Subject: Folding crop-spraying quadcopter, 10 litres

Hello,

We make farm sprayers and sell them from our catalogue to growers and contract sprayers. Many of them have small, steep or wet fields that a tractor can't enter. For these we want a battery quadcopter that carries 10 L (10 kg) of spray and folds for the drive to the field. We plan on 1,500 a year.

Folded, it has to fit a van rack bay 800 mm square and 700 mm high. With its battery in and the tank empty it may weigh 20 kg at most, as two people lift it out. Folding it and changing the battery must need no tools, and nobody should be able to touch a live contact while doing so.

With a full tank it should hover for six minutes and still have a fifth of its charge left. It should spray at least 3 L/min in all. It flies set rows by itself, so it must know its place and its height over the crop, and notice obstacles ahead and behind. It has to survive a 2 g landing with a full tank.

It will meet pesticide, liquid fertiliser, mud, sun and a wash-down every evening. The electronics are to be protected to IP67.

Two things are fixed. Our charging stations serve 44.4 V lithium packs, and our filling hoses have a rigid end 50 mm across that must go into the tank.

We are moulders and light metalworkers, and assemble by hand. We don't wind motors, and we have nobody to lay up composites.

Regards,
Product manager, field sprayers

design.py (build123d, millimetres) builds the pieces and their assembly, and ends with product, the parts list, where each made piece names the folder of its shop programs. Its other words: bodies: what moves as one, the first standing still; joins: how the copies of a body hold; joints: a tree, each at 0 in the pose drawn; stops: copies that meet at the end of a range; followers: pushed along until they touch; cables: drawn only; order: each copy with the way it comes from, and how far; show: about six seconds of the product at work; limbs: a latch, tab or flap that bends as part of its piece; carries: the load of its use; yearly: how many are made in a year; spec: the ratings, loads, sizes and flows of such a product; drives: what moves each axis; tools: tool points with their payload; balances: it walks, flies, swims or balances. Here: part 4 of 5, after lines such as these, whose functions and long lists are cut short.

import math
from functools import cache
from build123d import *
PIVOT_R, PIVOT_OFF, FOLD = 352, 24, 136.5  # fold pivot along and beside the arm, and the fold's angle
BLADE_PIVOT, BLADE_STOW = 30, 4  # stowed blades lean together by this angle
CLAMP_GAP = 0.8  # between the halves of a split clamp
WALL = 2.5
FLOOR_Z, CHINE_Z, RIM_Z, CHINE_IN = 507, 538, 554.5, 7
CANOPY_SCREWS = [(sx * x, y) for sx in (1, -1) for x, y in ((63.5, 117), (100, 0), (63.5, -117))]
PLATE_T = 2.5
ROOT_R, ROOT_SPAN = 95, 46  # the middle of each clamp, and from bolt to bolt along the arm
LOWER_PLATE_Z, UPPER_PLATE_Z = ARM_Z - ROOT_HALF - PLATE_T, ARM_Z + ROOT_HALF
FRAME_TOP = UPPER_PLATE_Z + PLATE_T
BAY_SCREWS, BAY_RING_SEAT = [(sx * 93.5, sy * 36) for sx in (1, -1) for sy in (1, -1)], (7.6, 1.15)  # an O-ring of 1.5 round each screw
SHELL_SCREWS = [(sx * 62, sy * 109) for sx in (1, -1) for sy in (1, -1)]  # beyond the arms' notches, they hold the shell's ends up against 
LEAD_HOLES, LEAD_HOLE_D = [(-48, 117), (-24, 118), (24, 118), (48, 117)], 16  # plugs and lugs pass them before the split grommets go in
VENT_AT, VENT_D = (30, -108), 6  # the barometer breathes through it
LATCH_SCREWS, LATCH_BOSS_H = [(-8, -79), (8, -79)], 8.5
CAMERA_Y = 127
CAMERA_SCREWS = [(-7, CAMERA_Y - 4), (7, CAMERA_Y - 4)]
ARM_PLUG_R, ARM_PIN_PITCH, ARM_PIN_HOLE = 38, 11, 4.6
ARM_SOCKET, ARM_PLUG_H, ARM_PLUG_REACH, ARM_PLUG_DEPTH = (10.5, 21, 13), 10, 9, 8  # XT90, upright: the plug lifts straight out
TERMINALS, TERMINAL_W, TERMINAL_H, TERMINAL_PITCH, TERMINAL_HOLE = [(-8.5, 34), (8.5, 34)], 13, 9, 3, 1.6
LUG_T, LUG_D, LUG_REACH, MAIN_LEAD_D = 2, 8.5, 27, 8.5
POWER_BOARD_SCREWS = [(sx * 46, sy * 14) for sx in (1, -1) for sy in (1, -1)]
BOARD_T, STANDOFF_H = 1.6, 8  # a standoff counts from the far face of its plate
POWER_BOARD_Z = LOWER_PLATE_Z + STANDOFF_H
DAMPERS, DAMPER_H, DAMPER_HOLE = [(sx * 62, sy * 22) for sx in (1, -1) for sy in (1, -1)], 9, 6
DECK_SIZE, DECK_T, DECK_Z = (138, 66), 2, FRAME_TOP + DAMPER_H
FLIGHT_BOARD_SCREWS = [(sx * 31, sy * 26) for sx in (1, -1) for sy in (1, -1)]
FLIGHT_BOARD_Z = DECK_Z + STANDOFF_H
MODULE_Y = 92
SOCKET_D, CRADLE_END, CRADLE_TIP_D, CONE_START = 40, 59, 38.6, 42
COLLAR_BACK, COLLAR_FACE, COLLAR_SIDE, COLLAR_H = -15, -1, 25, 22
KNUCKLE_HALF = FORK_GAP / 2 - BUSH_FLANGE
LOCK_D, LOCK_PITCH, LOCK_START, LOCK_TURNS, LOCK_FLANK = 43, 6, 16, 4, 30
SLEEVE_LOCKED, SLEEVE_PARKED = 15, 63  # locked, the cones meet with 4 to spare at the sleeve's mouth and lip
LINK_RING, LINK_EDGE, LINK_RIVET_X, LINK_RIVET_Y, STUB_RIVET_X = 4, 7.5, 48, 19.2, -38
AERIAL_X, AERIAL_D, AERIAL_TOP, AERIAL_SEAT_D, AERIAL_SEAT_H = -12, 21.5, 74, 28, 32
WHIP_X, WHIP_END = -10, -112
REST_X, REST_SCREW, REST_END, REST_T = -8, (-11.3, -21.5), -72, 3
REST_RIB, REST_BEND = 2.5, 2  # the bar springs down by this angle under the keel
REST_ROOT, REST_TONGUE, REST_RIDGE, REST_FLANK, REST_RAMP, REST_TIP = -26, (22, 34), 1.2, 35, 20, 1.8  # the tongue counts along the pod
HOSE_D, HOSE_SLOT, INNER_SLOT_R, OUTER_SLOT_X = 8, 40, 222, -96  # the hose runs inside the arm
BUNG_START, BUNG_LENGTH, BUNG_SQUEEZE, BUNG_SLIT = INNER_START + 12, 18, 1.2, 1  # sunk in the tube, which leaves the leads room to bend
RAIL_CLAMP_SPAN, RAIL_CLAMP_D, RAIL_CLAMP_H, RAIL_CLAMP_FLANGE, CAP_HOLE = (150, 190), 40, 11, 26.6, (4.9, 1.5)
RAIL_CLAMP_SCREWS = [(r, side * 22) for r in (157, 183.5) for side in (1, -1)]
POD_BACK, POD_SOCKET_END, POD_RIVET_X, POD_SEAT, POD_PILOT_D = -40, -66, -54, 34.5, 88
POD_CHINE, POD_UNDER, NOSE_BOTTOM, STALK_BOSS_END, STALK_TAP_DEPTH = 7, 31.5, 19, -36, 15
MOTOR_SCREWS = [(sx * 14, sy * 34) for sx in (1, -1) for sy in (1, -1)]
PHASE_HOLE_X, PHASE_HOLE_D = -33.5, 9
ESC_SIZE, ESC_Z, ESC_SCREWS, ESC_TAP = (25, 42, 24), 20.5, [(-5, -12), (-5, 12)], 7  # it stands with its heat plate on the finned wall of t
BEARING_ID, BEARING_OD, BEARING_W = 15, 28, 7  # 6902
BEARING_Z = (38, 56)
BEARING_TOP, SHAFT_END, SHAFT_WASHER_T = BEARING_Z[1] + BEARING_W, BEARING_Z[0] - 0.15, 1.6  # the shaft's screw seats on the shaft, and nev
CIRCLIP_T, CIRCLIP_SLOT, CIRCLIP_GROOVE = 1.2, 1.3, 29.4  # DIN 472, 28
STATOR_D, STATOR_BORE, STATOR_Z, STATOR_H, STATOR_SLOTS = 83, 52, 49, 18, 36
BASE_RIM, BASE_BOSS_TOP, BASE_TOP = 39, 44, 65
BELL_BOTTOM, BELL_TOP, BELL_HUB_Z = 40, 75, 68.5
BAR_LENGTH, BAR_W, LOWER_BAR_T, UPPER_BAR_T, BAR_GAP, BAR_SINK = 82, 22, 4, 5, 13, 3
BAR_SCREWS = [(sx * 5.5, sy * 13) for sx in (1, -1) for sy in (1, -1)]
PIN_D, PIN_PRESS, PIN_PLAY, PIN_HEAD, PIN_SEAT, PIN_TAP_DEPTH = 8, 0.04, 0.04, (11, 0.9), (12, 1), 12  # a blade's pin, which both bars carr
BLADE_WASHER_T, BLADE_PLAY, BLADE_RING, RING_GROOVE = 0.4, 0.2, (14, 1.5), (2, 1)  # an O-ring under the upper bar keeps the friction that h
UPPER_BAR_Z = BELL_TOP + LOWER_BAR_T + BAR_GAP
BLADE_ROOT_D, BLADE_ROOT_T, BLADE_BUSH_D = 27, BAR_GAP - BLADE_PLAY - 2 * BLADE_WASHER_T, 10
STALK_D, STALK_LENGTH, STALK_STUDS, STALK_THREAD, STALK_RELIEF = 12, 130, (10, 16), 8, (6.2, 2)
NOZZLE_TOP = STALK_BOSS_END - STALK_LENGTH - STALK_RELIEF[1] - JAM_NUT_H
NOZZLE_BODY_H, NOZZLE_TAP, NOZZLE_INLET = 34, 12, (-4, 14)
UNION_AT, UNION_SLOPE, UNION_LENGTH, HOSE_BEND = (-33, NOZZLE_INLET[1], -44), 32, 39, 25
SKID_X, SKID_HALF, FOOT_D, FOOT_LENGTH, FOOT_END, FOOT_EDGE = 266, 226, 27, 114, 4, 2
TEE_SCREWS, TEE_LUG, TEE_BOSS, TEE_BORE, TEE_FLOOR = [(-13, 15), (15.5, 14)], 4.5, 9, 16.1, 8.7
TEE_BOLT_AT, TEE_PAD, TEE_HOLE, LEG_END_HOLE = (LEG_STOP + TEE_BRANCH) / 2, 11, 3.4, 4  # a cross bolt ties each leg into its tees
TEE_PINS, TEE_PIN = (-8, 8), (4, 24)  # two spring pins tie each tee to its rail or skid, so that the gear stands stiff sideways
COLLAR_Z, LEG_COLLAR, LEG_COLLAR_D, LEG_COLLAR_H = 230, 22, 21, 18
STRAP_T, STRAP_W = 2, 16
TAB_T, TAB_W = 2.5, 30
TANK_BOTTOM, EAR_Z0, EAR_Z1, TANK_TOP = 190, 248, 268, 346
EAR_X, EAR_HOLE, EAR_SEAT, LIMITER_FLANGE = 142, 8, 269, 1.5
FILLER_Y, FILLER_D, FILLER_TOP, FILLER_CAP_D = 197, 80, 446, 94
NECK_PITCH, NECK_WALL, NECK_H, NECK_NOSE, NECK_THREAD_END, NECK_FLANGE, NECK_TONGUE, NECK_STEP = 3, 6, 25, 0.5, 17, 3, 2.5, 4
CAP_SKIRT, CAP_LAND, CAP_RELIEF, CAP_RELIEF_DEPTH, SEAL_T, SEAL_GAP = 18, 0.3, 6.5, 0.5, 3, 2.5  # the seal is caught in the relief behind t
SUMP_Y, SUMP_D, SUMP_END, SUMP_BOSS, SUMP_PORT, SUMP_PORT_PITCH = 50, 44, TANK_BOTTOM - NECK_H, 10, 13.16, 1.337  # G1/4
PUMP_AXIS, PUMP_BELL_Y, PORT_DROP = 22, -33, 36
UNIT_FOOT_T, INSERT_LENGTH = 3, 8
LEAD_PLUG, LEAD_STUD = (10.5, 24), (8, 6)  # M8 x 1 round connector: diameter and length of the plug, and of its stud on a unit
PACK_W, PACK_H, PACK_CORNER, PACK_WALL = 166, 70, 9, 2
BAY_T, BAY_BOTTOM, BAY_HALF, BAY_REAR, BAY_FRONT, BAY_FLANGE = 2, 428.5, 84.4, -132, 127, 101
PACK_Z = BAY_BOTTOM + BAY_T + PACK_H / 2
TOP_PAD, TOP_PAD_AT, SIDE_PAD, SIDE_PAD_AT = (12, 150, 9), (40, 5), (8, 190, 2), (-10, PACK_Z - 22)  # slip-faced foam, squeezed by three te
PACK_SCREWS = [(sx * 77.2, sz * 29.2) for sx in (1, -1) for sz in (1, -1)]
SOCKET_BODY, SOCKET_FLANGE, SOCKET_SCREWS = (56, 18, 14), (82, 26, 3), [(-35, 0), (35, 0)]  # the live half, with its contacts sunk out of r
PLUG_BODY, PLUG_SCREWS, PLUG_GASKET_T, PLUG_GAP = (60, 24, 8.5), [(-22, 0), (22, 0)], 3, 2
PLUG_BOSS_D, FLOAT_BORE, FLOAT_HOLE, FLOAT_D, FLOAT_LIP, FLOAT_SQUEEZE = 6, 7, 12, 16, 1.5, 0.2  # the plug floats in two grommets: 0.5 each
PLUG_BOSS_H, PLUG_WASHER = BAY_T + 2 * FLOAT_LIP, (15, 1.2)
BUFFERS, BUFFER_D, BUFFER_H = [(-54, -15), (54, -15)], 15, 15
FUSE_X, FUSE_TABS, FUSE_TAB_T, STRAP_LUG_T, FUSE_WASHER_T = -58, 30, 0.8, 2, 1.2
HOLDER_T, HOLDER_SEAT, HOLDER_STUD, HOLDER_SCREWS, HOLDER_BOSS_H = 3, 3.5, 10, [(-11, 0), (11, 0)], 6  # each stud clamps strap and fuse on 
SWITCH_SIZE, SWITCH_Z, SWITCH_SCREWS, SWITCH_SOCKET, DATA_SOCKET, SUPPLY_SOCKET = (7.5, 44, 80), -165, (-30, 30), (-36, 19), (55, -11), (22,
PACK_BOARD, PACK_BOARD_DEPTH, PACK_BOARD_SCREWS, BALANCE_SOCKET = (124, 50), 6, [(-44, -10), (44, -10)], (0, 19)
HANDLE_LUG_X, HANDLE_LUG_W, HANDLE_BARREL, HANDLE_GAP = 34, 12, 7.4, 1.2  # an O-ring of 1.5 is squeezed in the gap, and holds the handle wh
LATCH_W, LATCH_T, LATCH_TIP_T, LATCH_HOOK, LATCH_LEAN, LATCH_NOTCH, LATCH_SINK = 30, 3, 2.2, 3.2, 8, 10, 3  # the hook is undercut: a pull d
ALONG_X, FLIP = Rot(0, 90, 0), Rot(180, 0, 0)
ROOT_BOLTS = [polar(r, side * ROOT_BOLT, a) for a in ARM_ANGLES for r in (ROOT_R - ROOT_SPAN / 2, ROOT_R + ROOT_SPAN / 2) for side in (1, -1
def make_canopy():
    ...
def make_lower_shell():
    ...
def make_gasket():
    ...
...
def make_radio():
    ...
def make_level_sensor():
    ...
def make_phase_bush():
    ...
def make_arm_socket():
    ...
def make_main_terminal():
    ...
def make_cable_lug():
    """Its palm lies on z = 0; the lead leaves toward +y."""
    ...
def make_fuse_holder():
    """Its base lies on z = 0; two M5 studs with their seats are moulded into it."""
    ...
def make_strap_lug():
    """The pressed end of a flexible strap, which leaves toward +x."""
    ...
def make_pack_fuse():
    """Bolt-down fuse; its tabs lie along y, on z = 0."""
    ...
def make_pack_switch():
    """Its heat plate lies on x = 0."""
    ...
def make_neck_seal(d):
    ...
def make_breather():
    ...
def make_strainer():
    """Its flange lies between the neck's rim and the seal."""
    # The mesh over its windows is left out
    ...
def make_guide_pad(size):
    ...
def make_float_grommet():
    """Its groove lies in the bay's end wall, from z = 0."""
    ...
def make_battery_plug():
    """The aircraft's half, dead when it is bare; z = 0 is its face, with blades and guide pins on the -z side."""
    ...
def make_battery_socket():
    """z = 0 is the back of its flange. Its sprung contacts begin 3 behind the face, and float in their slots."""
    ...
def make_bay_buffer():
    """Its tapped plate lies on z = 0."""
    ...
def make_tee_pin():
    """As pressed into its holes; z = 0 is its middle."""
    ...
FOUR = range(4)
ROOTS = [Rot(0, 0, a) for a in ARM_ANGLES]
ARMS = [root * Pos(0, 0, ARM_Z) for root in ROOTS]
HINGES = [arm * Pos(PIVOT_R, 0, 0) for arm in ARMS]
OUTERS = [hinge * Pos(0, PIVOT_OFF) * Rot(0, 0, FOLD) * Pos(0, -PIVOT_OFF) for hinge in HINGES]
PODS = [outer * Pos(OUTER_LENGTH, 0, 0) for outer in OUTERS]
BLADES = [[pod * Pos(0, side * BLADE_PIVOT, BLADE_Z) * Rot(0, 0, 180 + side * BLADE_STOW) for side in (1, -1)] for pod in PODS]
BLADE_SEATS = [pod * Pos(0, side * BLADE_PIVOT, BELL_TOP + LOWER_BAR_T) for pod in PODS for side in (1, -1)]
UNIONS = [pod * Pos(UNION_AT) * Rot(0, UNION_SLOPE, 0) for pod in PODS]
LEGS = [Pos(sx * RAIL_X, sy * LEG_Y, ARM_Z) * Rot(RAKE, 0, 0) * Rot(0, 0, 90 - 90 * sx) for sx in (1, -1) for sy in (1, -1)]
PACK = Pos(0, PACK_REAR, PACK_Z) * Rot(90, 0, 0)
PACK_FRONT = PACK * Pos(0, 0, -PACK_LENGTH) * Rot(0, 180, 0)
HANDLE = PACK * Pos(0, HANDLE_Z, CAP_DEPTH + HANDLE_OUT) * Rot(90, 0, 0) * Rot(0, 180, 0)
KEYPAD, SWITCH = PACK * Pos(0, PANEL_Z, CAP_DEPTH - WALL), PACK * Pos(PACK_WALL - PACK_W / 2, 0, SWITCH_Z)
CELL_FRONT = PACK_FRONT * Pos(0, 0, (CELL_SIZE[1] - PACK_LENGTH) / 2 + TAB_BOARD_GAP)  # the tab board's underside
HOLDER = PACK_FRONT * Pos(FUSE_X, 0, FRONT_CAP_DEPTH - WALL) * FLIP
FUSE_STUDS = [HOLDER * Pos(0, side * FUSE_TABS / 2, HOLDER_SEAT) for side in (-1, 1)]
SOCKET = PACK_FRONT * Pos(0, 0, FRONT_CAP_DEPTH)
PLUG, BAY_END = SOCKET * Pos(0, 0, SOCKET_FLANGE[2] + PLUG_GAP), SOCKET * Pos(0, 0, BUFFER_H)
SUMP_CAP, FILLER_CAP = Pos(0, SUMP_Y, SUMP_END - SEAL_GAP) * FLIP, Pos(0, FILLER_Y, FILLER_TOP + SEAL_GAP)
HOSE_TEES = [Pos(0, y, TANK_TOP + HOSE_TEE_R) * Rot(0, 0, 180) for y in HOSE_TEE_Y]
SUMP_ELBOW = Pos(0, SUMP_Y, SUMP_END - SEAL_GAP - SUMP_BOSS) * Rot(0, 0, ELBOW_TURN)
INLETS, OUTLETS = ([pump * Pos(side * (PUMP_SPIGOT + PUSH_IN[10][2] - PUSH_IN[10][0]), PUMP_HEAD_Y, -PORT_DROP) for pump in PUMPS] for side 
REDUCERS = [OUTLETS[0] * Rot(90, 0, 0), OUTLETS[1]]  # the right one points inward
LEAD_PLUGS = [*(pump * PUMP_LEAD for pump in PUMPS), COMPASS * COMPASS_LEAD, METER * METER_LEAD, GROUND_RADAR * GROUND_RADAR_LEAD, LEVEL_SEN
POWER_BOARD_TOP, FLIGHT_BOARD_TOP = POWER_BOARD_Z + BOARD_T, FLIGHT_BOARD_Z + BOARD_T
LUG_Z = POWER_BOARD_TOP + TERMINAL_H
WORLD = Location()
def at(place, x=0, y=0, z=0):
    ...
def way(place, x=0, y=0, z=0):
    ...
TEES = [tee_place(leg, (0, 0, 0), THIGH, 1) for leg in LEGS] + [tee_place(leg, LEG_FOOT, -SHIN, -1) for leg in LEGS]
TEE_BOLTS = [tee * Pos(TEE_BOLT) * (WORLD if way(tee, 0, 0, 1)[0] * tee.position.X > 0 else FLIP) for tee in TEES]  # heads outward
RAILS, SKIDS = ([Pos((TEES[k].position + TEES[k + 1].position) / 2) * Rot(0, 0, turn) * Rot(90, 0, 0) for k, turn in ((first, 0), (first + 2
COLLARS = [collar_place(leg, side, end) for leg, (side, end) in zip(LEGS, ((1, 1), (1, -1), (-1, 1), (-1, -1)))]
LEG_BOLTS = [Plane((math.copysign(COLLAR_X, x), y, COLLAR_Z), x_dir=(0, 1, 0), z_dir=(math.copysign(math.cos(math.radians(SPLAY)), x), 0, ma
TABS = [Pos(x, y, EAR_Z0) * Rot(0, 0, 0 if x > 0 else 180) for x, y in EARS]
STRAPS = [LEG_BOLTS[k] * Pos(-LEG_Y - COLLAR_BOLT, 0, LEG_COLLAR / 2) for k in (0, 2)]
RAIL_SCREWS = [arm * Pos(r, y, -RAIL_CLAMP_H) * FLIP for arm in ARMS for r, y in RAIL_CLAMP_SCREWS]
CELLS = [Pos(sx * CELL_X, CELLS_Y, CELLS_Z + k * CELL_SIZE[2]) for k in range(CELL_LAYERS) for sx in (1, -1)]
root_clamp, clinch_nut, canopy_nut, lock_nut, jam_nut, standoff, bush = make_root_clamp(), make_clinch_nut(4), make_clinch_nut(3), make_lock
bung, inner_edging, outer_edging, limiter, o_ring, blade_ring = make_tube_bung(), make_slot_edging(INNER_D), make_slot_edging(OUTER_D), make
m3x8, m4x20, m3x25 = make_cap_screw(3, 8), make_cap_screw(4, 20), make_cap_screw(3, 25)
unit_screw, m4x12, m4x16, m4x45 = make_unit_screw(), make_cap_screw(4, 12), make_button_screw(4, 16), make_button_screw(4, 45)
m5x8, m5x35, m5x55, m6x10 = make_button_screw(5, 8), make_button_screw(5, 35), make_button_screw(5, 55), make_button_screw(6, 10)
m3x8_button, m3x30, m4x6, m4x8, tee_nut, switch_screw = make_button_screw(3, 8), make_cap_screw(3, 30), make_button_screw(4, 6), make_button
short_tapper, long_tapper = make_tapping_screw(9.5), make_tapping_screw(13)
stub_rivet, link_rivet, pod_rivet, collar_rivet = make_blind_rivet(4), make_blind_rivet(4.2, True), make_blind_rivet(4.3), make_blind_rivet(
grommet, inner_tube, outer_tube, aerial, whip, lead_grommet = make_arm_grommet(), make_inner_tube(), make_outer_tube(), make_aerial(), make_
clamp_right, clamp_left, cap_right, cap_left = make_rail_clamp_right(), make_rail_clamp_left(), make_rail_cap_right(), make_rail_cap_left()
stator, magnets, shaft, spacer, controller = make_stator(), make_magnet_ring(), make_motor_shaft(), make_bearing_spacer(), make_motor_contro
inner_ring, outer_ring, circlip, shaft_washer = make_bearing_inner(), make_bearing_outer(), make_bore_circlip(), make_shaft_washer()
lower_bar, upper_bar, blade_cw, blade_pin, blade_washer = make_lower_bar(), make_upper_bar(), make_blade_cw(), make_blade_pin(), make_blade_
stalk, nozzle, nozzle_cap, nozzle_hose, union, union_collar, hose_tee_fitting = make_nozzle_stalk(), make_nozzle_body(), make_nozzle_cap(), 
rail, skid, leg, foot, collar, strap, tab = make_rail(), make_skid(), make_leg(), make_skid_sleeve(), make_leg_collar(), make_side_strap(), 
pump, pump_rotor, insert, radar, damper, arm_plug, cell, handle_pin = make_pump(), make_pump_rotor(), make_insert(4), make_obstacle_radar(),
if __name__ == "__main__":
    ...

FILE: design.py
    arm_socket, reducer, lead_plug, lead_clip, buffer, blade_bush, tee_pin = make_arm_socket(), make_reducer(), make_lead_plug(), make_lead_clip(), make_bay_buffer(), make_blade_bush(), make_tee_pin()
    float_grommet, plug_washer, top_pad, side_pad = make_float_grommet(), tube(PLUG_WASHER[0], (PLUG_WASHER[0] - 4.3) / 2, 0, PLUG_WASHER[1]), make_guide_pad(TOP_PAD), make_guide_pad(SIDE_PAD)
    strap_lug, fuse_washer, fuse_nut = make_strap_lug(), tube(11, 2.85, 0, FUSE_WASHER_T), make_nut(5, 8, 4.7)
    assembly = Compound(children=[
        Pos(0, 0, LOWER_PLATE_Z) * make_lower_plate(),  # Lower plate-1
        Pos(0, 0, UPPER_PLATE_Z) * make_upper_plate(),  # Upper plate-1
        *[arm * Pos(ROOT_R, 0, 0) * side * root_clamp for side in (FLIP, WORLD) for arm in ARMS],  # Root clamp
        *[Pos(x, y, FRAME_TOP) * m4x45 for x, y in ROOT_BOLTS],  # Root bolt
        *[Pos(x, y, LOWER_PLATE_Z) * FLIP * clinch_nut for x, y in ROOT_BOLTS],  # Clinch nut
        *[Pos(x, y, LOWER_PLATE_Z + PLATE_T) * clinch_nut for x, y in BAY_SCREWS + SHELL_SCREWS],  # Clinch nut
        *[Pos(x, y, UPPER_PLATE_Z) * FLIP * canopy_nut for x, y in CANOPY_SCREWS],  # Canopy nut
        WORLD * make_lower_shell(),  # Lower shell-1
        *[Pos(x, y, FLOOR_Z) * FLIP * m4x16 for x, y in SHELL_SCREWS],  # Shell screw
        Pos(0, 0, RIM_Z) * make_gasket(),  # Gasket-1
        WORLD * make_canopy(),  # Canopy-1
        *[Pos(x, y, FRAME_TOP + WALL) * m3x8 for x, y in CANOPY_SCREWS],  # Canopy screw
        *[root * grommet for root in ROOTS],  # Arm grommet
        *[Pos(x, y, FLOOR_Z) * lead_grommet for x, y in LEAD_HOLES],  # Lead grommet
        Pos(*VENT_AT, FLOOR_Z + WALL) * FLIP * make_breather(),  # Body vent-1
        *[Rot(0, 0, a) * radar for a in (0, 180)],  # Obstacle radar
        Pos(0, CAMERA_Y, FLOOR_Z) * make_camera(),  # Camera-1
        *[Pos(x, y, FLOOR_Z + WALL) * m3x8 for x, y in CAMERA_SCREWS],  # Camera screw
        *[Pos(x, y, LOWER_PLATE_Z) * standoff for x, y in POWER_BOARD_SCREWS],  # Standoff
        *[Pos(x, y, DECK_Z) * standoff for x, y in FLIGHT_BOARD_SCREWS],  # Standoff
        *[Pos(x, y, POWER_BOARD_TOP) * m3x8_button for x, y in POWER_BOARD_SCREWS],  # Board screw
        *[Pos(x, y, FLIGHT_BOARD_TOP) * m3x8_button for x, y in FLIGHT_BOARD_SCREWS],  # Board screw
        Pos(0, 0, POWER_BOARD_Z) * make_power_board(),  # Power board-1
        *[root * Pos(ARM_PLUG_R, 0, POWER_BOARD_TOP) * arm_socket for root in ROOTS],  # Arm socket
        *[root * Pos(ARM_PLUG_R, 0, POWER_BOARD_TOP + ARM_SOCKET[2]) * arm_plug for root in ROOTS],  # Arm plug
        *[Pos(x, y, POWER_BOARD_TOP) * make_main_terminal() for x, y in TERMINALS],  # Main terminal
        *[Pos(x, y, LUG_Z) * make_cable_lug() for x, y in TERMINALS],  # Cable lug
        *[Pos(x, y, LUG_Z + LUG_T) * m6x10 for x, y in TERMINALS],  # Terminal screw
        *[Pos(x, y, FRAME_TOP) * damper for x, y in DAMPERS],  # Damper
        Pos(0, 0, DECK_Z) * make_deck(),  # Deck-1
        Pos(0, 0, FLIGHT_BOARD_Z) * make_flight_board(),  # Flight board-1
        Pos(0, MODULE_Y, FRAME_TOP) * make_rtk_receiver(),  # RTK receiver-1
        Pos(0, -MODULE_Y, FRAME_TOP) * make_radio(),  # Radio-1
        *[arm * inner_tube for arm in ARMS],  # Inner tube
        *[arm * Pos(BUNG_START, 0, 0) * ALONG_X * Rot(0, 0, 90) * bung for arm in ARMS],  # Tube bung
        *[arm * Pos(INNER_SLOT_R, 0, 0) * inner_edging for arm in ARMS],  # Inner slot edging
        *[hinge * make_hinge_stub() for hinge in HINGES],  # Hinge stub
        *[hinge * Pos(STUB_RIVET_X, 0, -SOCKET_D / 2) * FLIP * stub_rivet for hinge in HINGES],  # Stub rivet
        *[hinge * Pos(AERIAL_X, 0, 0) * aerial for hinge in HINGES],  # Aerial
        *[hinge * Pos(WHIP_X, 0, 0) * whip for hinge in HINGES],  # Whip
        *[hinge * Pos(0, 0, -COLLAR_H) * make_arm_rest() for hinge in HINGES],  # Arm rest
        *[hinge * Pos(*REST_SCREW, -COLLAR_H - REST_T) * FLIP * long_tapper for hinge in HINGES],  # Rest screw
        *[hinge * Pos(0, PIVOT_OFF, COLLAR_H) * m5x55 for hinge in HINGES],  # Pivot bolt
        *[hinge * Pos(0, PIVOT_OFF, -COLLAR_H - REST_T) * FLIP * lock_nut for hinge in HINGES],  # Lock nut
        *[outer * Pos(0, PIVOT_OFF, 0) * side * Pos(0, 0, KNUCKLE_HALF) * bush for outer in OUTERS for side in (WORLD, FLIP)],  # Pivot bush
        *[outer * make_hinge_link() for outer in OUTERS],  # Hinge link
        *[outer * Pos(LINK_RIVET_X, LINK_RIVET_Y, 0) * Rot(-90, 0, 0) * link_rivet for outer in OUTERS],  # Link rivet
        *[outer * outer_tube for outer in OUTERS],  # Outer tube
        *[pod * Pos(OUTER_SLOT_X, 0, 0) * outer_edging for pod in PODS],  # Outer slot edging
        *[outer * Pos(SLEEVE_PARKED, 0, 0) * ALONG_X * Rot(0, 0, 90) * make_lock_sleeve() for outer in OUTERS],  # Lock sleeve
        *[pod * make_pod() for pod in PODS],  # Pod
        *[pod * Pos(POD_RIVET_X, 0, -19.3) * FLIP * pod_rivet for pod in PODS],  # Pod rivet
        *[pod * ESC_SEAT * controller for pod in PODS],  # Motor controller
        *[pod * ESC_SEAT * Pos(x, y, -WALL) * FLIP * m3x8_button for pod in PODS for x, y in ESC_SCREWS],  # Controller screw
        *[pod * make_motor_base() for pod in PODS],  # Motor base
        *[pod * Pos(x, y, POD_UNDER) * FLIP * m4x12 for pod in PODS for x, y in MOTOR_SCREWS],  # Motor screw
        *[pod * Pos(PHASE_HOLE_X, 0) * make_phase_bush() for pod in PODS],  # Phase bush
        *[pod * stator for pod in PODS],  # Stator
        *[pod * Pos(0, 0, z) * outer_ring for pod in PODS for z in BEARING_Z],  # Bearing outer ring
        *[pod * Pos(0, 0, z) * inner_ring for pod in PODS for z in BEARING_Z],  # Bearing inner ring
        *[pod * Pos(0, 0, BEARING_Z[0] + BEARING_W) * spacer for pod in PODS],  # Bearing spacer
        *[pod * Pos(0, 0, BEARING_Z[0] - CIRCLIP_T) * circlip for pod in PODS],  # Bore circlip
        *[pod * make_motor_bell() for pod in PODS],  # Motor bell
        *[pod * magnets for pod in PODS],  # Magnet ring
        *[pod * shaft for pod in PODS],  # Motor shaft
        *[pod * Pos(0, 0, SHAFT_END) * FLIP * shaft_washer for pod in PODS],  # Shaft washer
        *[pod * Pos(0, 0, SHAFT_END - SHAFT_WASHER_T) * FLIP * m6x10 for pod in PODS],  # Shaft screw
        *[pod * Pos(0, 0, BELL_TOP) * lower_bar for pod in PODS],  # Lower bar
        *[pod * Pos(0, 0, UPPER_BAR_Z) * upper_bar for pod in PODS],  # Upper bar
        *[pod * Pos(x, y, UPPER_BAR_Z + UPPER_BAR_T - BAR_SINK) * m3x25 for pod in PODS for x, y in BAR_SCREWS],  # Bar screw
        *[blade * blade_cw for pair in BLADES[0::2] for blade in pair],  # Blade CW
        *[blade * make_blade_ccw() for pair in BLADES[1::2] for blade in pair],  # Blade CCW
        *[blade * Pos(0, 0, -BLADE_ROOT_T / 2) * Rot(0, 0, 90) * blade_bush for pair in BLADES for blade in pair],  # Blade bush
        *[seat * Pos(0, 0, -LOWER_BAR_T) * blade_pin for seat in BLADE_SEATS],  # Blade pin
        *[seat * Pos(0, 0, PIN_TOP - LOWER_BAR_T) * m5x8 for seat in BLADE_SEATS],  # Blade bolt
        *[seat * Pos(0, 0, BAR_GAP + (RING_GROOVE[1] - BLADE_PLAY) / 2) * blade_ring for seat in BLADE_SEATS],  # Blade ring
        *[seat * Pos(0, 0, z) * blade_washer for seat in BLADE_SEATS for z in (0, BLADE_WASHER_T + BLADE_ROOT_T)],  # Blade washer
        *[pod * Pos(0, 0, STALK_BOSS_END) * stalk for pod in PODS],  # Nozzle stalk
        *[pod * Pos(0, 0, NOZZLE_TOP) * jam_nut for pod in PODS],  # Jam nut
        *[pod * Pos(0, 0, NOZZLE_TOP) * nozzle for pod in PODS],  # Nozzle body
        *[pod * Pos(0, 0, NOZZLE_TOP - NOZZLE_BODY_H) * nozzle_cap for pod in PODS],  # Nozzle cap
        *[pod * nozzle_hose for pod in PODS],  # Nozzle hose
        *[place * union for place in UNIONS],  # Hose union
        *[place * Rot(0, 0, a) * Pos(UNION_LENGTH / 2 - 4, 0, 0) * union_collar for place in UNIONS for a in (0, 180)],  # Union collar
        *[arm * clamp_right for arm in ARMS[0::2]],  # Rail clamp right
        *[arm * clamp_left for arm in ARMS[1::2]],  # Rail clamp left
        *[arm * FLIP * cap_left for arm in ARMS[0::2]],  # Rail cap left
        *[arm * FLIP * cap_right for arm in ARMS[1::2]],  # Rail cap right
        *[place * m4x20 for place in RAIL_SCREWS],  # Rail screw
        *[place * rail for place in RAILS],  # Rail
        *[place * make_tee() for place in TEES],  # Tee
        *[place * Pos(x, 0) * tee_pin for place in TEES for x in TEE_PINS],  # Tee pin
        *[place * Pos(x, y, TEE_LUG) * long_tapper for place in TEES for x, y in TEE_SCREWS],  # Tee screw
        *[place * Pos(0, 0, TEE_PAD) * m3x30 for place in TEE_BOLTS],  # Tee bolt
        *[place * Pos(0, 0, -TEE_PAD) * FLIP * tee_nut for place in TEE_BOLTS],  # Tee nut
        *[place * leg for place in LEGS],  # Leg
        *[place * skid for place in SKIDS],  # Skid
        *[Pos(place.position) * Rot(-90 * sy, 0, 0) * Pos(0, 0, SKID_HALF - FOOT_LENGTH) * foot for place in SKIDS for sy in (1, -1)],  # Skid sleeve
        *[place * collar for place in COLLARS],  # Leg collar
        *[place * Pos(0, -LEG_COLLAR_D / 2, COLLAR_SHIFT) * Rot(90, 0, 0) * collar_rivet for place in COLLARS],  # Collar rivet
        *[place * strap for place in STRAPS],  # Side strap
        *[place * tab for place in TABS],  # Tank tab
        *[place * Pos(0, 0, LEG_COLLAR / 2 + STRAP_T) * m5x35 for place in LEG_BOLTS],  # Leg bolt
        *[place * Pos(0, 0, -LEG_COLLAR / 2 - TAB_T) * FLIP * lock_nut for place in LEG_BOLTS],  # Lock nut
        WORLD * make_tank(),  # Tank-1
        *[Pos(x, y, EAR_SEAT) * limiter for x, y in EARS],  # Compression limiter
        *[Pos(x, y, EAR_SEAT + LIMITER_FLANGE) * m5x35 for x, y in EARS],  # Tank bolt
        *[Pos(x, y, EAR_Z0 - TAB_T) * FLIP * lock_nut for x, y in EARS],  # Lock nut
        Pos(0, FILLER_Y, FILLER_TOP) * make_filler_neck(),  # Filler neck-1
        Pos(0, SUMP_Y, SUMP_END) * FLIP * make_sump_neck(),  # Sump neck-1
        FILLER_CAP * make_filler_cap(),  # Filler cap-1
        FILLER_CAP * make_neck_seal(FILLER_D),  # Filler seal-1
        FILLER_CAP * make_breather(),  # Breather-1
        SUMP_CAP * make_sump_cap(),  # Sump cap-1
        SUMP_CAP * make_neck_seal(SUMP_D),  # Sump seal-1
        Pos(0, SUMP_Y, SUMP_END) * make_strainer(),  # Strainer-1
        SUMP_ELBOW * make_sump_elbow(),  # Sump elbow-1
        *[seat * insert for seat in INSERT_SEATS],  # Tank insert
        *[seat * Pos(0, 0, UNIT_FOOT_T) * unit_screw for seat in INSERT_SEATS],  # Unit screw
        *[place * pump for place in PUMPS],  # Pump
        *[place * pump_rotor for place in PUMPS],  # Pump rotor
        *[place * reducer for place in REDUCERS],  # Reducer
        INLETS[1] * make_suction_tee(),  # Suction tee-1
        INLETS[0] * make_suction_elbow(),  # Suction elbow-1
        METER * make_flow_meter(),  # Flow meter-1
        COMPASS * make_compass(),  # Compass-1
        GROUND_RADAR * make_ground_radar(),  # Ground radar-1
        LEVEL_SENSOR * make_level_sensor(),  # Level sensor-1
        *[place * lead_plug for place in LEAD_PLUGS],  # Lead plug
        *[place * lead_clip for place in LOWER_CLIPS + UPPER_CLIPS],  # Lead clip
        *[place * hose_tee_fitting for place in HOSE_TEES],  # Hose tee
        Pos(0, 0, BAY_BOTTOM) * make_battery_bay(),  # Battery bay-1
        *[Pos(x, y, FLOOR_Z + BAY_RING_SEAT[1] / 2) * o_ring for x, y in BAY_SCREWS],  # Bay ring
        *[Pos(x, y, FLOOR_Z - BAY_T) * FLIP * m4x16 for x, y in BAY_SCREWS],  # Bay screw
        PLUG * make_battery_plug(),  # Battery plug-1
        PLUG * FLIP * make_plug_gasket(),  # Plug gasket-1
        *[BAY_END * Pos(x, y) * float_grommet for x, y in PLUG_SCREWS],  # Float grommet
        *[BAY_END * Pos(x, y, BAY_T + FLOAT_LIP) * plug_washer for x, y in PLUG_SCREWS],  # Plug washer
        *[BAY_END * Pos(x, y, BAY_T + FLOAT_LIP + PLUG_WASHER[1]) * m4x8 for x, y in PLUG_SCREWS],  # Plug screw
        *[Pos(sx * TOP_PAD_AT[0], TOP_PAD_AT[1], FLOOR_Z) * FLIP * top_pad for sx in (1, -1)],  # Top guide pad
        *[Pos(sx * BAY_HALF, *SIDE_PAD_AT) * Rot(0, -90 * sx, 0) * side_pad for sx in (1, -1)],  # Side guide pad
        *[BAY_END * Pos(x, y) * FLIP * buffer for x, y in BUFFERS],  # Bay buffer
        *[BAY_END * Pos(x, y, BAY_T) * m4x6 for x, y in BUFFERS],  # Buffer screw
        WORLD * make_battery_latch(),  # Battery latch-1
        *[Pos(x, y, LATCH_Z + LATCH_SINK) * FLIP * short_tapper for x, y in LATCH_SCREWS],  # Latch screw
        PACK * make_battery_case(),  # Battery case-1
        *[place * cell for place in CELLS],  # Cell
        *[Pos(0, CELLS_Y, z) * make_cell_pad() for z in (CELLS_Z - CELL_PAD[2], 2 * PACK_Z - CELLS_Z)],  # Cell pad
        CELL_FRONT * make_tab_board(),  # Tab board-1
        CELL_FRONT * Pos(0, 0, BOARD_T) * make_tab_cover(),  # Tab cover-1
        PACK * make_battery_rear_cap(),  # Battery rear cap-1
        PACK_FRONT * make_battery_front_cap(),  # Battery front cap-1
        SOCKET * make_battery_socket(),  # Battery socket-1
        *[SOCKET * Pos(x, y, SOCKET_FLANGE[2]) * short_tapper for x, y in SOCKET_SCREWS],  # Socket screw
        HOLDER * make_fuse_holder(),  # Fuse holder-1
        *[HOLDER * Pos(x, y, -WALL) * FLIP * m3x8_button for x, y in HOLDER_SCREWS],  # Holder screw
        *[stud * strap_lug for stud in FUSE_STUDS],  # Strap lug
        HOLDER * Pos(0, 0, HOLDER_SEAT + STRAP_LUG_T) * make_pack_fuse(),  # Pack fuse-1
        *[stud * Pos(0, 0, STRAP_LUG_T + FUSE_TAB_T) * fuse_washer for stud in FUSE_STUDS],  # Fuse washer
        *[stud * Pos(0, 0, STRAP_LUG_T + FUSE_TAB_T + FUSE_WASHER_T) * fuse_nut for stud in FUSE_STUDS],  # Fuse nut
        SWITCH * make_pack_switch(),  # Pack switch-1
        *[SWITCH * Pos(-PACK_WALL, 0, z) * Rot(0, -90, 0) * switch_screw for z in SWITCH_SCREWS],  # Switch screw
        *[end * Pos(x, y, WALL) * long_tapper for end in (PACK, PACK_FRONT) for x, y in PACK_SCREWS],  # Cap screw
        KEYPAD * make_battery_keypad(),  # Battery keypad-1
        PACK * Pos(0, 0, PACK_BOARD_DEPTH) * make_battery_board(),  # Battery board-1
        *[PACK * Pos(x, y, PACK_BOARD_DEPTH) * FLIP * short_tapper for x, y in PACK_BOARD_SCREWS],  # Battery board screw
        HANDLE * make_battery_handle(),  # Battery handle-1
        *[HANDLE * Rot(0, 0, a) * Pos(HANDLE_LUG_X - HANDLE_LUG_W / 2, 0, 0) * ALONG_X * handle_pin for a in (0, 180)],  # Handle pin
        *[HANDLE * Rot(0, 0, a) * Pos(HANDLE_LUG_X + (HANDLE_LUG_W + HANDLE_GAP) / 2, 0, 0) * ALONG_X * o_ring for a in (0, 180)],  # Handle ring
    ])


# ---- The product ----


def some(name, first, count=1):
    return [f"{name}-{first + i + 1}" for i in range(count)]


def of(name, k, each=1):
    """The copies of a piece that belong to arm, leg or unit k."""
    return some(name, k * each, each)


def one(name, k):
    return f"{name}-{k + 1}"

def blade_name(k, j):
    return one("Blade CCW" if k % 2 else "Blade CW", k // 2 * 2 + j)


def thread(male, d, pitch, start, end):
    return {"male": male, "d": d, "pitch": pitch, "from": list(start), "to": list(end)}


def tapped(d, places, z0, z1):
    return [thread(False, d, {3: 0.5, 4: 0.7, 5: 0.8, 6: 1, 8: 1.25}[d], (x, y, z0), (x, y, z1)) for x, y in places]


def stud_thread(place):
    return [thread(True, LEAD_STUD[0], 1, at(place), at(place, 0, 0, LEAD_STUD[1]))]


def made(name, material, finish, **more):
    return {name: {"folder": name.lower().replace(" ", "_"), "material": material, "finish": finish, **more}}


def unit(name, sold_as, material, finish, grams, **more):
    return {name: {"bought": sold_as, "material": material, "finish": finish, "grams": grams, **more}}


NYLON, ACETAL, RUBBER, SHAFT_STEEL = "PA6-GF30", "acetal (POM)", "rubber EPDM", "stainless steel 420"
CASTING, ALLOY, SHEET, EXTRUSION = "aluminium A380", "aluminium 6061-T6", "aluminium 5052-H32", "aluminium 6063-T6"
BLACK, COATED, CARBON, BLACK_ALLOY = "#2c2c2e plastic", "#303032 paint", "#333335 plastic", "#1c1c1e anodised aluminium"
MOTOR = "frameless brushless outrunner motor 8318, 36N42P, 120 KV, 80 A"
PUMP = "diaphragm pump with brushless motor and driver, 48 V 40 W, 2 L/min at 3 bar"
NOZZLE = "spray nozzle with diaphragm anti-drip valve and quarter-turn cap, 110-025 flat fan"  # 0.9 L/min at 2.5 bar
RIVET, PACK_CONTACTS = "blind rivet ISO 15983, A2, 3.2 x 8, dome head", "two blades a pole, anti-spark and three signal contacts, 60 V 200 A, 400 A for 10 s"
UNION = "push-in straight union, 8 mm tube, 10 bar"
LOCKED = {"Root bolt": "ISO7380 M4x45", "Plug screw": "ISO7380 M4x8", "Buffer screw": "ISO7380 M4x6", "Terminal screw": "ISO7380 M6x10", "Motor screw": "ISO4762 M4x12", "Shaft screw": "ISO7380 M6x10",
          "Bar screw": "ISO4762 M3x25", "Rail screw": "ISO4762 M4x20", "Blade bolt": "ISO7380 M5x8", "Switch screw": "ISO10642 M3x6"}
SEALED = {"Canopy screw": "ISO4762 M3x8", "Camera screw": "ISO4762 M3x8", "Bay screw": "ISO7380 M4x16", "Shell screw": "ISO7380 M4x16", "Controller screw": "ISO7380 M3x8", "Holder screw": "ISO7380 M3x8", "Board screw": "ISO7380 M3x8"}
SCREWS = {**{name: f"{size} with locking patch" for name, size in LOCKED.items()}, **{name: f"{size} with locking patch and a sealing ring under its head" for name, size in SEALED.items()},
          "Pivot bolt": "ISO7380 M5x55", "Leg bolt": "ISO7380 M5x35", "Tank bolt": "ISO7380 M5x35", "Lock nut": "ISO7040 M5", "Jam nut": "ISO4035 M8", "Fuse nut": "ISO4032 M5", "Tee bolt": "ISO4762 M3x30", "Tee nut": "ISO10511 M3",
          "Rest screw": "TAPPING 2.9x13", "Tee screw": "TAPPING 2.9x13", "Cap screw": "TAPPING 2.9x13", "Latch screw": "TAPPING 2.9x9.5", "Socket screw": "TAPPING 2.9x9.5", "Battery board screw": "TAPPING 2.9x9.5"}

pieces = {
    **made("Lower plate", ALLOY, "black anodised aluminium"),
    **made("Upper plate", ALLOY, "black anodised aluminium"),
    **made("Deck", ALLOY, "black anodised aluminium"),
    **made("Root clamp", CASTING, "aluminium"),
    **made("Lower shell", "PC-ABS", "#38383a paint"),
    **made("Canopy", "PC-ABS", "#5a5a5c paint"),
    **made("Gasket", "foam", "black rubber"),  # closed-cell EPDM
    **made("Tube bung", RUBBER, "black rubber"),
    **made("Arm grommet", RUBBER, "black rubber"),
    **made("Power board", "FR4", "black"),
    **made("Flight board", "FR4", "green"),
    **made("Battery board", "FR4", "green"),
    **made("Tab board", "FR4", "green"),
    **made("Hinge stub", NYLON, "#3a3a3c plastic"),
    **made("Hinge link", NYLON, "#3a3a3c plastic"),
    **made("Lock sleeve", NYLON, "#424244 plastic"),
    **made("Arm rest", NYLON, BLACK),
    **made("Pod", CASTING, COATED, threads=tapped(8, [(0, 0)], STALK_BOSS_END, STALK_BOSS_END + 12)),
    **made("Motor base", CASTING, COATED, threads=tapped(4, MOTOR_SCREWS, POD_SEAT, BASE_BOSS_TOP)),
    **made("Motor bell", CASTING, COATED, threads=tapped(3, BAR_SCREWS, BELL_HUB_Z, BELL_TOP)),
    **made("Motor shaft", SHAFT_STEEL, "stainless steel", threads=tapped(6, [(0, 0)], SHAFT_END, SHAFT_END + 11)),
    **made("Bearing spacer", ALLOY, "aluminium"),
    **made("Lower bar", ALLOY, "#3a3a3c anodised aluminium"),
    **made("Blade pin", SHAFT_STEEL, "stainless steel", threads=tapped(5, [(0, 0)], PIN_TOP, PIN_TOP - PIN_TAP_DEPTH + 2.5)),
    **made("Upper bar", ALLOY, "#3a3a3c anodised aluminium"),
    **made("Blade CW", NYLON, BLACK),
    **made("Blade CCW", NYLON, BLACK),
    **made("Nozzle stalk", ALLOY, "#3a3a3c anodised aluminium", threads=[thread(True, 8, 1.25, (0, 0, z + s * STALK_RELIEF[1]), (0, 0, z + s * stud)) for z, s, stud in zip((0, -STALK_LENGTH), (1, -1), STALK_STUDS)]),
    **made("Rail clamp right", CASTING, COATED, threads=tapped(4, RAIL_CLAMP_SCREWS, CLAMP_GAP / 2, RAIL_CLAMP_H)),
    **made("Rail clamp left", CASTING, COATED, threads=tapped(4, [(r, -y) for r, y in RAIL_CLAMP_SCREWS], CLAMP_GAP / 2, RAIL_CLAMP_H)),
    **made("Rail cap right", CASTING, COATED),
    **made("Rail cap left", CASTING, COATED),
    **made("Rail", ALLOY, "#303032 anodised aluminium"),
    **made("Skid", ALLOY, "#303032 anodised aluminium"),
    **made("Leg", ALLOY, "#303032 anodised aluminium"),
    **made("Tee", NYLON, BLACK),
    **made("Leg collar", NYLON, BLACK),
    **made("Skid sleeve", RUBBER, "#222224 rubber"),
    **made("Side strap", ALLOY, BLACK_ALLOY),
    **made("Tank tab", SHEET, BLACK_ALLOY),
    **made("Tank", "HDPE", "#d4d4d2 plastic"),
    **made("Filler neck", "HDPE", "#d4d4d2 plastic", threads=[thread(True, FILLER_D, NECK_PITCH, (0, 0, -NECK_NOSE), (0, 0, -NECK_THREAD_END))]),
    **made("Sump neck", "HDPE", "#d4d4d2 plastic", threads=[thread(True, SUMP_D, NECK_PITCH, (0, 0, -NECK_NOSE), (0, 0, -NECK_THREAD_END))]),
    **made("Filler cap", "PP", "#dcdcda plastic", threads=[thread(False, FILLER_D, NECK_PITCH, (0, 0, -CAP_SKIRT), (0, 0, -CAP_RELIEF))]),
    **made("Sump cap", "PP", BLACK, threads=[thread(False, SUMP_D, NECK_PITCH, (0, 0, -CAP_SKIRT), (0, 0, -CAP_RELIEF)), thread(False, SUMP_PORT, SUMP_PORT_PITCH, (0, 0, SUMP_BOSS), (0, 0, 0))]),
    **made("Battery bay", SHEET, BLACK_ALLOY),
    **made("Battery latch", ACETAL, "#3a3a3c plastic"),
    **made("Battery case", EXTRUSION, BLACK_ALLOY),
    **made("Battery rear cap", "PC-ABS V0", "#222224 plastic"),
    **made("Battery front cap", "PC-ABS V0", "#222224 plastic"),
    **made("Battery handle", NYLON, BLACK),
    **made("Battery keypad", "silicone", "#19d98a plastic"),
    **made("Cell pad", "foam", "dark grey"),
    **made("Tab cover", "foam", "dark grey"),
    **made("Plug gasket", "foam", "black rubber"),  # closed-cell EPDM
    **{name: {"bought": size, "finish": "blackened stainless steel"} for name, size in SCREWS.items()},
    "Clinch nut": {"bought": "CLINCH M4"},
    "Canopy nut": {"bought": "CLINCH M3"},
    "Standoff": {"bought": "STANDOFF M3x8"},
    "Blade ring": {"bought": "ORING 14x1.5"},
    "Bay ring": {"bought": "ORING 4x1.5"},
    "Tank insert": {"bought": "INSERT M4x8"},
    "Handle ring": {"bought": "ORING 4x1.5"},
    **unit("Unit screw", "flanged button head socket screw ISO 7380-2, M4 x 10, A2, with locking patch", "stainless steel 304", "blackened stainless steel", 1.6, threads=[thread(True, 4, 0.7, (0, 0, 0), (0, 0, -10))]),
    **unit("Handle pin", "solid knurled pin 4 x 45, one end knurled to 4.2 over 11", "stainless steel 303", "stainless steel", 4.4),
    **unit("Tee pin", "stainless slotted spring pin ISO 13337 4 x 24, A2", "stainless spring steel 301", "blackened stainless steel", 1),
    **unit("Blade bush", "wrapped composite bush 8 x 10 x 12", "mild steel strip with sintered bronze and PTFE lining", "tin-plated steel", 2.54),
    "Bearing outer ring": {"bought": "BEARING 6902"},
    "Bearing inner ring": {"bought": "BEARING 6902"},
    **unit("Filler seal", "flat seal EPDM 40 Shore A, 68 x 81 x 3", RUBBER, "black rubber", 5.2),
    **unit("Sump seal", "flat seal EPDM 40 Shore A, 32 x 45 x 3", RUBBER, "black rubber", 2.7),
    **unit("Bore circlip", "bore circlip DIN 472 28 x 1.2, groove 29.4 x 1.3", "spring steel", "blackened spring steel", 1.8, flexible=True),
    **unit("Shaft washer", "large washer ISO 7093 M6, 6.4 x 18 x 1.6", "stainless steel", "stainless steel", 2.8),
    **unit("Compression limiter", "flanged compression limiter for M5, 7 x 21, flange 15 x 1.5", "stainless steel 304", "stainless steel", 4.4),
    **unit("Stub rivet", RIVET, "stainless steel 304", "black", 0.6, set=True),
    **unit("Pod rivet", RIVET, "stainless steel 304", "black", 0.6, set=True),
    **unit("Collar rivet", RIVET, "stainless steel 304", "black", 0.6, set=True),
    **unit("Link rivet", "blind rivet ISO 15984, A2, 3.2 x 8, countersunk head", "stainless steel 304", "black", 0.6, set=True),
    **unit("Pivot bush", "flanged plastic plain bush 5 x 7 x 5", ACETAL, "dark grey plastic", 0.2),
    **unit("Blade washer", "ptfe washer 8.4 x 20 x 0.4", "PTFE", "black plastic", 0.2),
    **unit("Inner tube", "carbon fibre tube 35 x 32, 3K twill, cut to 271 and drilled", "carbon fibre", CARBON, 65),
    **unit("Outer tube", "carbon fibre tube 33 x 30, 3K twill, cut to 351.5 and drilled", "carbon fibre", CARBON, 80),
    **unit("Stator", MOTOR, "electrical steel and copper", "copper", 385),
    **unit("Magnet ring", MOTOR, "steel and neodymium", "steel", 112),
    **unit("Motor controller", "sensorless brushless motor controller, potted, with heat plate and thermal paste, 12S 80 A, 100 A peak", "aluminium", "black anodised aluminium", 70, threads=tapped(3, ESC_SCREWS, 0, ESC_TAP)),
    **unit("Aerial", "helical GNSS aerial 21.5 x 54, with lead", "plastic", "#343436 plastic", 22),
    **unit("Whip", "2.4 GHz whip aerial 95 long, with lead", "plastic", BLACK, 8),
    **unit("Obstacle radar", "obstacle radar 24 GHz, 2 to 12 m, 12 V 2 W, IP67", "plastic", "#343436 plastic", 75),
    **unit("Ground radar", "height radar 24 GHz, 1 to 10 m, 12 V 2 W, IP67", "plastic", BLACK, 90, threads=stud_thread(GROUND_RADAR_LEAD)),
    **unit("Compass", "three-axis compass on the CAN bus, 12 V 0.3 W, IP67", "plastic", BLACK, 20, threads=stud_thread(COMPASS_LEAD)),
    **unit("Camera", "video camera 12 V 2 W, IP67", "plastic", BLACK, 25, threads=tapped(3, [(x, y - CAMERA_Y) for x, y in CAMERA_SCREWS], 0, -7)),
    **unit("RTK receiver", "RTK GNSS receiver with heading, two pairs of aerial inputs, 5 V 2 W, cased", "aluminium", "aluminium", 60),
    **unit("Radio", "control and video radio link 2.4 GHz, four aerial inputs, camera port with current-limited 12 V out, 12 V 4 W, cased", "aluminium", "black anodised aluminium", 45),
    **unit("Damper", "silicone vibration damper ball, 9 high", "silicone", "blue rubber", 1.2),
    **unit("Lead grommet", "split rubber grommet 16 x 8.7 x 2.5", RUBBER, "black rubber", 1.1),
    **unit("Float grommet", "rubber grommet 40 Shore A for a 12 mm hole, 12 x 7, 2 mm panel", RUBBER, "black rubber", 0.8),
    **unit("Plug washer", "penny washer M4, 4.3 x 15 x 1.2", "stainless steel", "stainless steel", 1.5),
    **unit("Top guide pad", "self-adhesive foam tape 12 x 9 with a slip film, cut to 150", "foam", "black rubber", 3.9),
    **unit("Side guide pad", "self-adhesive foam tape 8 x 2 with a slip film, cut to 190", "foam", "black rubber", 0.8),
    **unit("Lead clip", "nylon P-clip 3.5 mm, 10 wide, M4", "PA6", BLACK, 0.6),
    **unit("Phase bush", "rubber cable bush 9 x 7 x 5", RUBBER, "black rubber", 0.2),
    **unit("Arm socket", "XT90 upright board socket, 90 A", "PA6", "yellow plastic", 7),
    **unit("Arm plug", "XT90 plug with angled cover, 90 A", "PA6", "yellow plastic", 8),
    **unit("Lead plug", "keyed round plug M8 x 1, four poles, 60 V 4 A, IP67", "TPU and brass", BLACK, 6, threads=[thread(False, LEAD_STUD[0], 1, (0, 0, 0), (0, 0, LEAD_STUD[1] + 1))]),
    **unit("Main terminal", "solder-in screw terminal M6, 13 x 13 x 9, sixteen pins, 200 A continuous", "brass", "tin", 12, threads=tapped(6, [(0, 0)], TERMINAL_H, 0)),
    **unit("Cable lug", "tube cable lug 16 mm2, M6", "copper", "tin", 6.5),
    **unit("Pack fuse", "bolt-down fuse 58 V 200 A, M5 holes 30 apart", "PA6 and copper", "grey plastic", 5),
    **unit("Fuse holder", "fuse holder with two M5 steel studs on brass seats, 30 apart, 58 V 200 A", "PBT-GF30 V0 and steel", "black plastic", 16,
           threads=tapped(3, HOLDER_SCREWS, 0, HOLDER_BOSS_H) + [thread(True, 5, 0.8, (0, y, HOLDER_SEAT), (0, y, HOLDER_SEAT + HOLDER_STUD)) for y in (FUSE_TABS / 2, -FUSE_TABS / 2)]),
    **unit("Strap lug", "pressed end of a sleeved flexible copper strap 20 x 2, hole M5", "copper", "tin", 3.9),
    **unit("Fuse washer", "conical spring washer DIN 6796 M5, 5.3 x 11 x 1.2, drawn pressed flat", "spring steel", "zinc steel", 0.7),
    **unit("Pack switch", "MOSFET battery switch with gate driver and 0.25 mOhm shunt, on a heat plate, 60 V 150 A, 400 A for 10 s", "aluminium", "aluminium", 55, threads=[thread(False, 3, 0.5, (0, 0, z), (6, 0, z)) for z in SWITCH_SCREWS]),
    **unit("Bay buffer", "rubber stop buffer 15 x 15, one tapped plate M4", RUBBER, "black rubber", 5, threads=tapped(4, [(0, 0)], 0, 5)),
    **unit("Body vent", "snap-in ePTFE membrane vent 6 mm, IP67", "PA6", BLACK, 0.5),
    **unit("Inner slot edging", "rubber edge trim for a wall of 1.5, cut to 88", RUBBER, "black rubber", 0.4),
    **unit("Outer slot edging", "rubber edge trim for a wall of 1.5, cut to 88", RUBBER, "black rubber", 0.4),
    **unit("Nozzle body", NOZZLE, ACETAL, "#3a3a3c plastic", 26, threads=tapped(8, [(0, 0)], 0, -NOZZLE_TAP)),
    **unit("Nozzle cap", NOZZLE, ACETAL, "#129a62 plastic", 8),
    **unit("Nozzle hose", "polyurethane hose 8 x 5.5, 10 bar, cut to 160", "TPU", "clear", 5, tube=HOSE_D),
    **unit("Hose union", UNION, "PBT", BLACK, 6),
    **unit("Union collar", UNION, ACETAL, "#24488c plastic", 0.5),
    **unit("Hose tee", "push-in tee with mounting lug, 8 mm tube, 10 bar", "PBT", BLACK, 12),
    **unit("Suction tee", "push-in tee, 10 mm tube, 10 bar", "PBT", BLACK, 16),
    **unit("Suction elbow", "push-in union elbow, 10 mm tube, 10 bar", "PBT", BLACK, 12),
    **unit("Reducer", "push-in reducing elbow, 10 to 8 mm tube, 10 bar", "PBT", BLACK, 10),
    **unit("Sump elbow", "swivelling push-in elbow G1/4, 10 mm tube, 10 bar", "PBT", BLACK, 22, threads=[thread(True, SUMP_PORT, SUMP_PORT_PITCH, (0, 0, 0), (0, 0, 7))]),
    **unit("Pump", PUMP, "PP and aluminium", BLACK, 290, threads=stud_thread(PUMP_LEAD)),
    **unit("Pump rotor", PUMP, "steel", "black anodised aluminium", 60),
    **unit("Flow meter", "turbine flow meter 0.3 to 6 L/min, 5 V, 10 mm push-in", ACETAL, "white plastic", 55, threads=stud_thread(METER_LEAD)),
    **unit("Level sensor", "capacitive liquid level sensor 5 V, IP67", "plastic", BLACK, 12, threads=stud_thread(LEVEL_SENSOR_LEAD)),
    **unit("Breather", "snap-in tank vent valve 6 mm, lets in 10 L/min of air at 10 mbar", "PP", "white plastic", 0.5),
    **unit("Strainer", "conical mesh strainer 32 x 40, 50 mesh", "stainless steel 316", "stainless steel", 6),
    **unit("Cell", "lithium polymer pouch cell 3.7 V 14 Ah 20 C, 9.5 x 72 x 205", "lithium polymer", "aluminium", 330),
    **unit("Battery plug", f"float-mounted battery plug with two guide pins, {PACK_CONTACTS}", "PA6", BLACK, 50, threads=tapped(4, PLUG_SCREWS, PLUG_BODY[2] + PLUG_BOSS_H, PLUG_BODY[2] + PLUG_BOSS_H - 9)),
    **unit("Battery socket", f"finger-safe flanged battery socket, {PACK_CONTACTS}", "PA6", BLACK, 50),
}

bodies = {"frame": ["Lower plate-1"]}
joins, joints, drives, stops, rests, followers = [], [], [], [], [], []
UP, DOWN = [0, 0, 1], [0, 0, -1]
BLADE_SWING, LOCK_ANGLE = 180 + 2 * BLADE_STOW, 360 * (SLEEVE_PARKED - SLEEVE_LOCKED) / LOCK_PITCH
for k in FOUR:
    n, opened = k + 1, {f"fold {k + 1}": -FOLD}
    bodies[f"arm {n}"] = [c for name, each in (("Outer tube", 1), ("Outer slot edging", 1), ("Hinge link", 1), ("Link rivet", 1), ("Pivot bush", 2), ("Pod", 1), ("Pod rivet", 1), ("Motor controller", 1), ("Controller screw", 2), ("Motor base", 1), ("Motor screw", 4), ("Phase bush", 1), ("Stator", 1), ("Bearing outer ring", 2),
                                               ("Bearing spacer", 1), ("Bore circlip", 1), ("Nozzle stalk", 1), ("Jam nut", 1), ("Nozzle body", 1), ("Nozzle cap", 1), ("Nozzle hose", 1), ("Hose union", 1), ("Union collar", 2)) for c in of(name, k, each)]
    bodies[f"sleeve {n}"] = of("Lock sleeve", k)
    bodies[f"rotor {n}"] = [c for name, each in (("Motor bell", 1), ("Magnet ring", 1), ("Motor shaft", 1), ("Bearing inner ring", 2), ("Shaft washer", 1), ("Shaft screw", 1), ("Lower bar", 1), ("Upper bar", 1), ("Bar screw", 4), ("Blade pin", 2), ("Blade bolt", 2), ("Blade washer", 4), ("Blade ring", 2))
                            for c in of(name, k, each)]
    joints += [
        {"name": f"fold {n}", "type": "hinge", "on": "frame", "moves": f"arm {n}", "at": at(HINGES[k], 0, PIVOT_OFF), "axis": UP, "range": [-FOLD, 0], "holds_by": [one("Pivot bush", 2 * k), one("Hinge stub", k)]},
        {"name": f"lock {n}", "type": "screw", "on": f"arm {n}", "moves": f"sleeve {n}", "at": at(OUTERS[k], SLEEVE_PARKED), "axis": way(OUTERS[k], -1), "pitch": LOCK_PITCH, "range": [0, LOCK_ANGLE], "after": opened, "comes_out": True},  # it slides freely on the tube until it meets the thread
        {"name": f"rotor {n}", "type": "hinge", "on": f"arm {n}", "moves": f"rotor {n}", "at": at(PODS[k], 0, 0, STATOR_Z), "axis": UP if k % 2 else DOWN, "after": opened},
    ]
    drives.append({"joint": f"rotor {n}", "by": [one("Stator", k), one("Magnet ring", k)], "rated": 3, "peak": 6, "speed": 4800 * 6})  # 0.08 N m an ampere; 2.4 N m hovers at 3250 rpm, 5.2 lifts 15 kg at 4800
    stops += [{"joint": f"fold {n}", "at": -FOLD, "between": [one("Outer tube", k), one("Hinge stub", k)]}, {"joint": f"lock {n}", "at": LOCK_ANGLE, "between": [one("Lock sleeve", k), one("Hinge stub", k)]}]
    rests.append({"name": f"rest {n}", "of": one("Arm rest", k), "box": [[-45, REST_END - 25, -10], [15, REST_ROOT, 5]], "at": at(HINGES[k], REST_X, REST_ROOT, -COLLAR_H - REST_T / 2), "axis": way(HINGES[k], 1), "range": [0, REST_BEND]})
    followers.append({"joint": f"rest {n}", "between": [f"rest {n}", one("Pod", (k - 1) % 4)], "toward": -1})
    for j, letter in enumerate("ab"):
        bodies[f"blade {n}{letter}"] = [blade_name(k, j), one("Blade bush", 2 * k + j)]
        joins.append([one("Blade bush", 2 * k + j), blade_name(k, j), "press"])
        joints.append({"name": f"blade {n}{letter}", "type": "hinge", "on": f"rotor {n}", "moves": f"blade {n}{letter}", "at": at(BLADES[k][j]), "axis": UP if j else DOWN, "range": [0, BLADE_SWING], "after": opened,
                       "holds_by": [one("Blade washer", 4 * k + 2 * j + 1), blade_name(k, j)]})
    joins += [[one(a, k), one(b, k), how] for a, b, how in (
        ("Hinge stub", "Inner tube", "glue"), ("Aerial", "Hinge stub", "glue"), ("Whip", "Hinge stub", "glue"), ("Arm grommet", "Inner tube", "press"), ("Hinge link", "Outer tube", "glue"), ("Pod", "Outer tube", "glue"),
        ("Leg collar", "Leg", "clamp"), ("Phase bush", "Motor base", "press"), ("Stator", "Motor base", "glue"), ("Magnet ring", "Motor bell", "glue"), ("Motor shaft", "Motor bell", "press"),
        ("Tube bung", "Inner tube", "press"), ("Inner slot edging", "Inner tube", "snap"), ("Outer slot edging", "Outer tube", "snap"))]
    joins += [[one("Nozzle hose", k), one(fitting, k), "press"] for fitting in ("Nozzle body", "Hose union")]  # gripped by push-in collets
    joins += [[c, one(seat, k), "press"] for name, seat in (("Pivot bush", "Hinge link"), ("Blade pin", "Lower bar")) for c in of(name, k, 2)]
    joins += [[c, one(seat, k), "press"] for ring, seat in (("outer", "Motor base"), ("inner", "Motor shaft")) for c in of(f"Bearing {ring} ring", k, 2)]  # line-to-line fits with retaining compound, located by lip, spacer and circlip
    halves = [one(name, k // 2) for name in (("Rail clamp right", "Rail cap left"), ("Rail clamp left", "Rail cap right"))[k % 2]]
    joins += [[half, held, "clamp"] for half in halves for held in (one("Inner tube", k), "Rail-1" if k in (0, 3) else "Rail-2")] + [[one("Arm socket", k), "Power board-1", "solder"], [one("Arm plug", k), one("Arm socket", k), "press"]]
    joins += [[one("Tee", k), one("Rail", k // 2), "clamp"], [one("Tee", k), one("Leg", k), "clamp"], [one("Tee", k + 4), one("Leg", k), "clamp"], [one("Tee", k + 4), one("Skid", k // 2), "clamp"], [one("Skid sleeve", k), one("Skid", k // 2), "press"]]
    joins += [[pin, held, "press"] for tee, bar in ((k, "Rail"), (k + 4, "Skid")) for pin in of("Tee pin", tee, 2) for held in (one("Tee", tee), one(bar, k // 2))]
for k, place in enumerate(PUMPS):
    bodies[f"pump rotor {k + 1}"] = of("Pump rotor", k)
    joints.append({"name": f"pump {k + 1}", "type": "hinge", "on": "frame", "moves": f"pump rotor {k + 1}", "at": at(place, 0, PUMP_BELL_Y, -PUMP_AXIS), "axis": way(place, 0, 1)})
    drives.append({"joint": f"pump {k + 1}", "by": [one("Pump", k), one("Pump rotor", k)], "rated": 0.1, "peak": 0.25, "speed": 3600 * 6})
bodies["battery"] = ["Battery case-1", "Battery rear cap-1", "Battery front cap-1", "Battery socket-1", "Fuse holder-1", "Pack fuse-1", "Pack switch-1", "Battery keypad-1", "Battery board-1", "Tab board-1", "Tab cover-1", *some("Cell", 0, 12), *some("Cap screw", 0, 8),
                     *[c for name in ("Cell pad", "Socket screw", "Holder screw", "Strap lug", "Fuse washer", "Fuse nut", "Switch screw", "Battery board screw", "Handle pin", "Handle ring") for c in some(name, 0, 2)]]
bodies["handle"] = ["Battery handle-1"]
LATCH_LIFT = 4.4
joints += [
    {"name": "battery", "type": "slide", "on": "frame", "moves": "battery", "at": at(PACK), "axis": [0, -1, 0], "range": [0, 250], "comes_out": True, "after": {"latch": LATCH_LIFT}},
    {"name": "handle", "type": "hinge", "on": "battery", "moves": "handle", "at": at(HANDLE), "axis": [1, 0, 0], "range": [-80, 90], "holds_by": ["Handle ring-1", "Battery handle-1"]},
]
stops.append({"joint": "battery", "at": 0, "between": ["Battery front cap-1", "Bay buffer-1"]})
joins += [[c, plate, "press"] for plate, copies in (("Lower plate-1", some("Clinch nut", 0, 24) + some("Standoff", 0, 4)), ("Upper plate-1", some("Canopy nut", 0, 6)), ("Deck-1", some("Standoff", 4, 4))) for c in copies]
joins += [[c, "Tank-1", "press"] for c in some("Tank insert", 0, len(INSERT_SEATS))]  # knurled, and set hot
joins += [[c, "Battery rear cap-1", "press"] for c in some("Handle pin", 0, 2)]
joins += [[c, "Tab board-1", "solder"] for c in some("Cell", 0, 12)] + [[c, "Battery bay-1", "snap"] for c in some("Float grommet", 0, 2)]
joins += [["Tab cover-1", "Tab board-1", "glue"]] + [[c, seat, "glue"] for name, seat in (("Top guide pad", "Lower shell-1"), ("Side guide pad", "Battery bay-1")) for c in some(name, 0, 2)]  # self-adhesive
joins += [[c, plate, "snap"] for c in some("Damper", 0, 4) for plate in ("Upper plate-1", "Deck-1")] + [[c, "Lower shell-1", "snap"] for c in [*some("Lead grommet", 0, 4), "Body vent-1"]]
joins += [[one("Cell", k), one("Cell", k + 2), "glue"] for k in range(10)] + [[one("Cell pad", k), c, "glue"] for k in (0, 1) for c in some("Cell", 10 * k, 2)]  # adhesive tape, which is left out
joins += [[c, "Power board-1", "solder"] for c in some("Main terminal", 0, 2)] + [["Breather-1", "Filler cap-1", "snap"], ["Filler neck-1", "Tank-1", "weld"], ["Sump neck-1", "Tank-1", "weld"]]
joins += [["Filler seal-1", "Filler cap-1", "snap"], ["Sump seal-1", "Sump cap-1", "snap"]]
joins += [["Gasket-1", "Lower shell-1", "glue"], ["Plug gasket-1", "Battery plug-1", "glue"], ["RTK receiver-1", "Upper plate-1", "glue"], ["Radio-1", "Upper plate-1", "glue"]]  # adhesive tape, which is left out
SUCTION_FITTINGS = ["Suction elbow-1", "Suction tee-1"]
joins += [[c, one("Pump", k), "press"] for k in (0, 1) for c in (SUCTION_FITTINGS[k], one("Reducer", k))]  # gripped by push-in collets
# Silicone sealant beds the radars, and is run along the pads once the cells are in; it also fills the lead grommets and seals the battery's caps, socket and keypad, and is left out
joins += [[c, "Lower shell-1", "glue"] for c in some("Obstacle radar", 0, 2)] + [[c, "Battery case-1", "glue"] for c in some("Cell pad", 0, 2)]


def put(copies, toward, travel):
    return {"put": [copies] if isinstance(copies, str) else copies, "from": list(toward), "travel": travel}


def group(name, first, *steps):
    return {"group": name, "steps": [{"put": [first] if isinstance(first, str) else first}, *steps]}
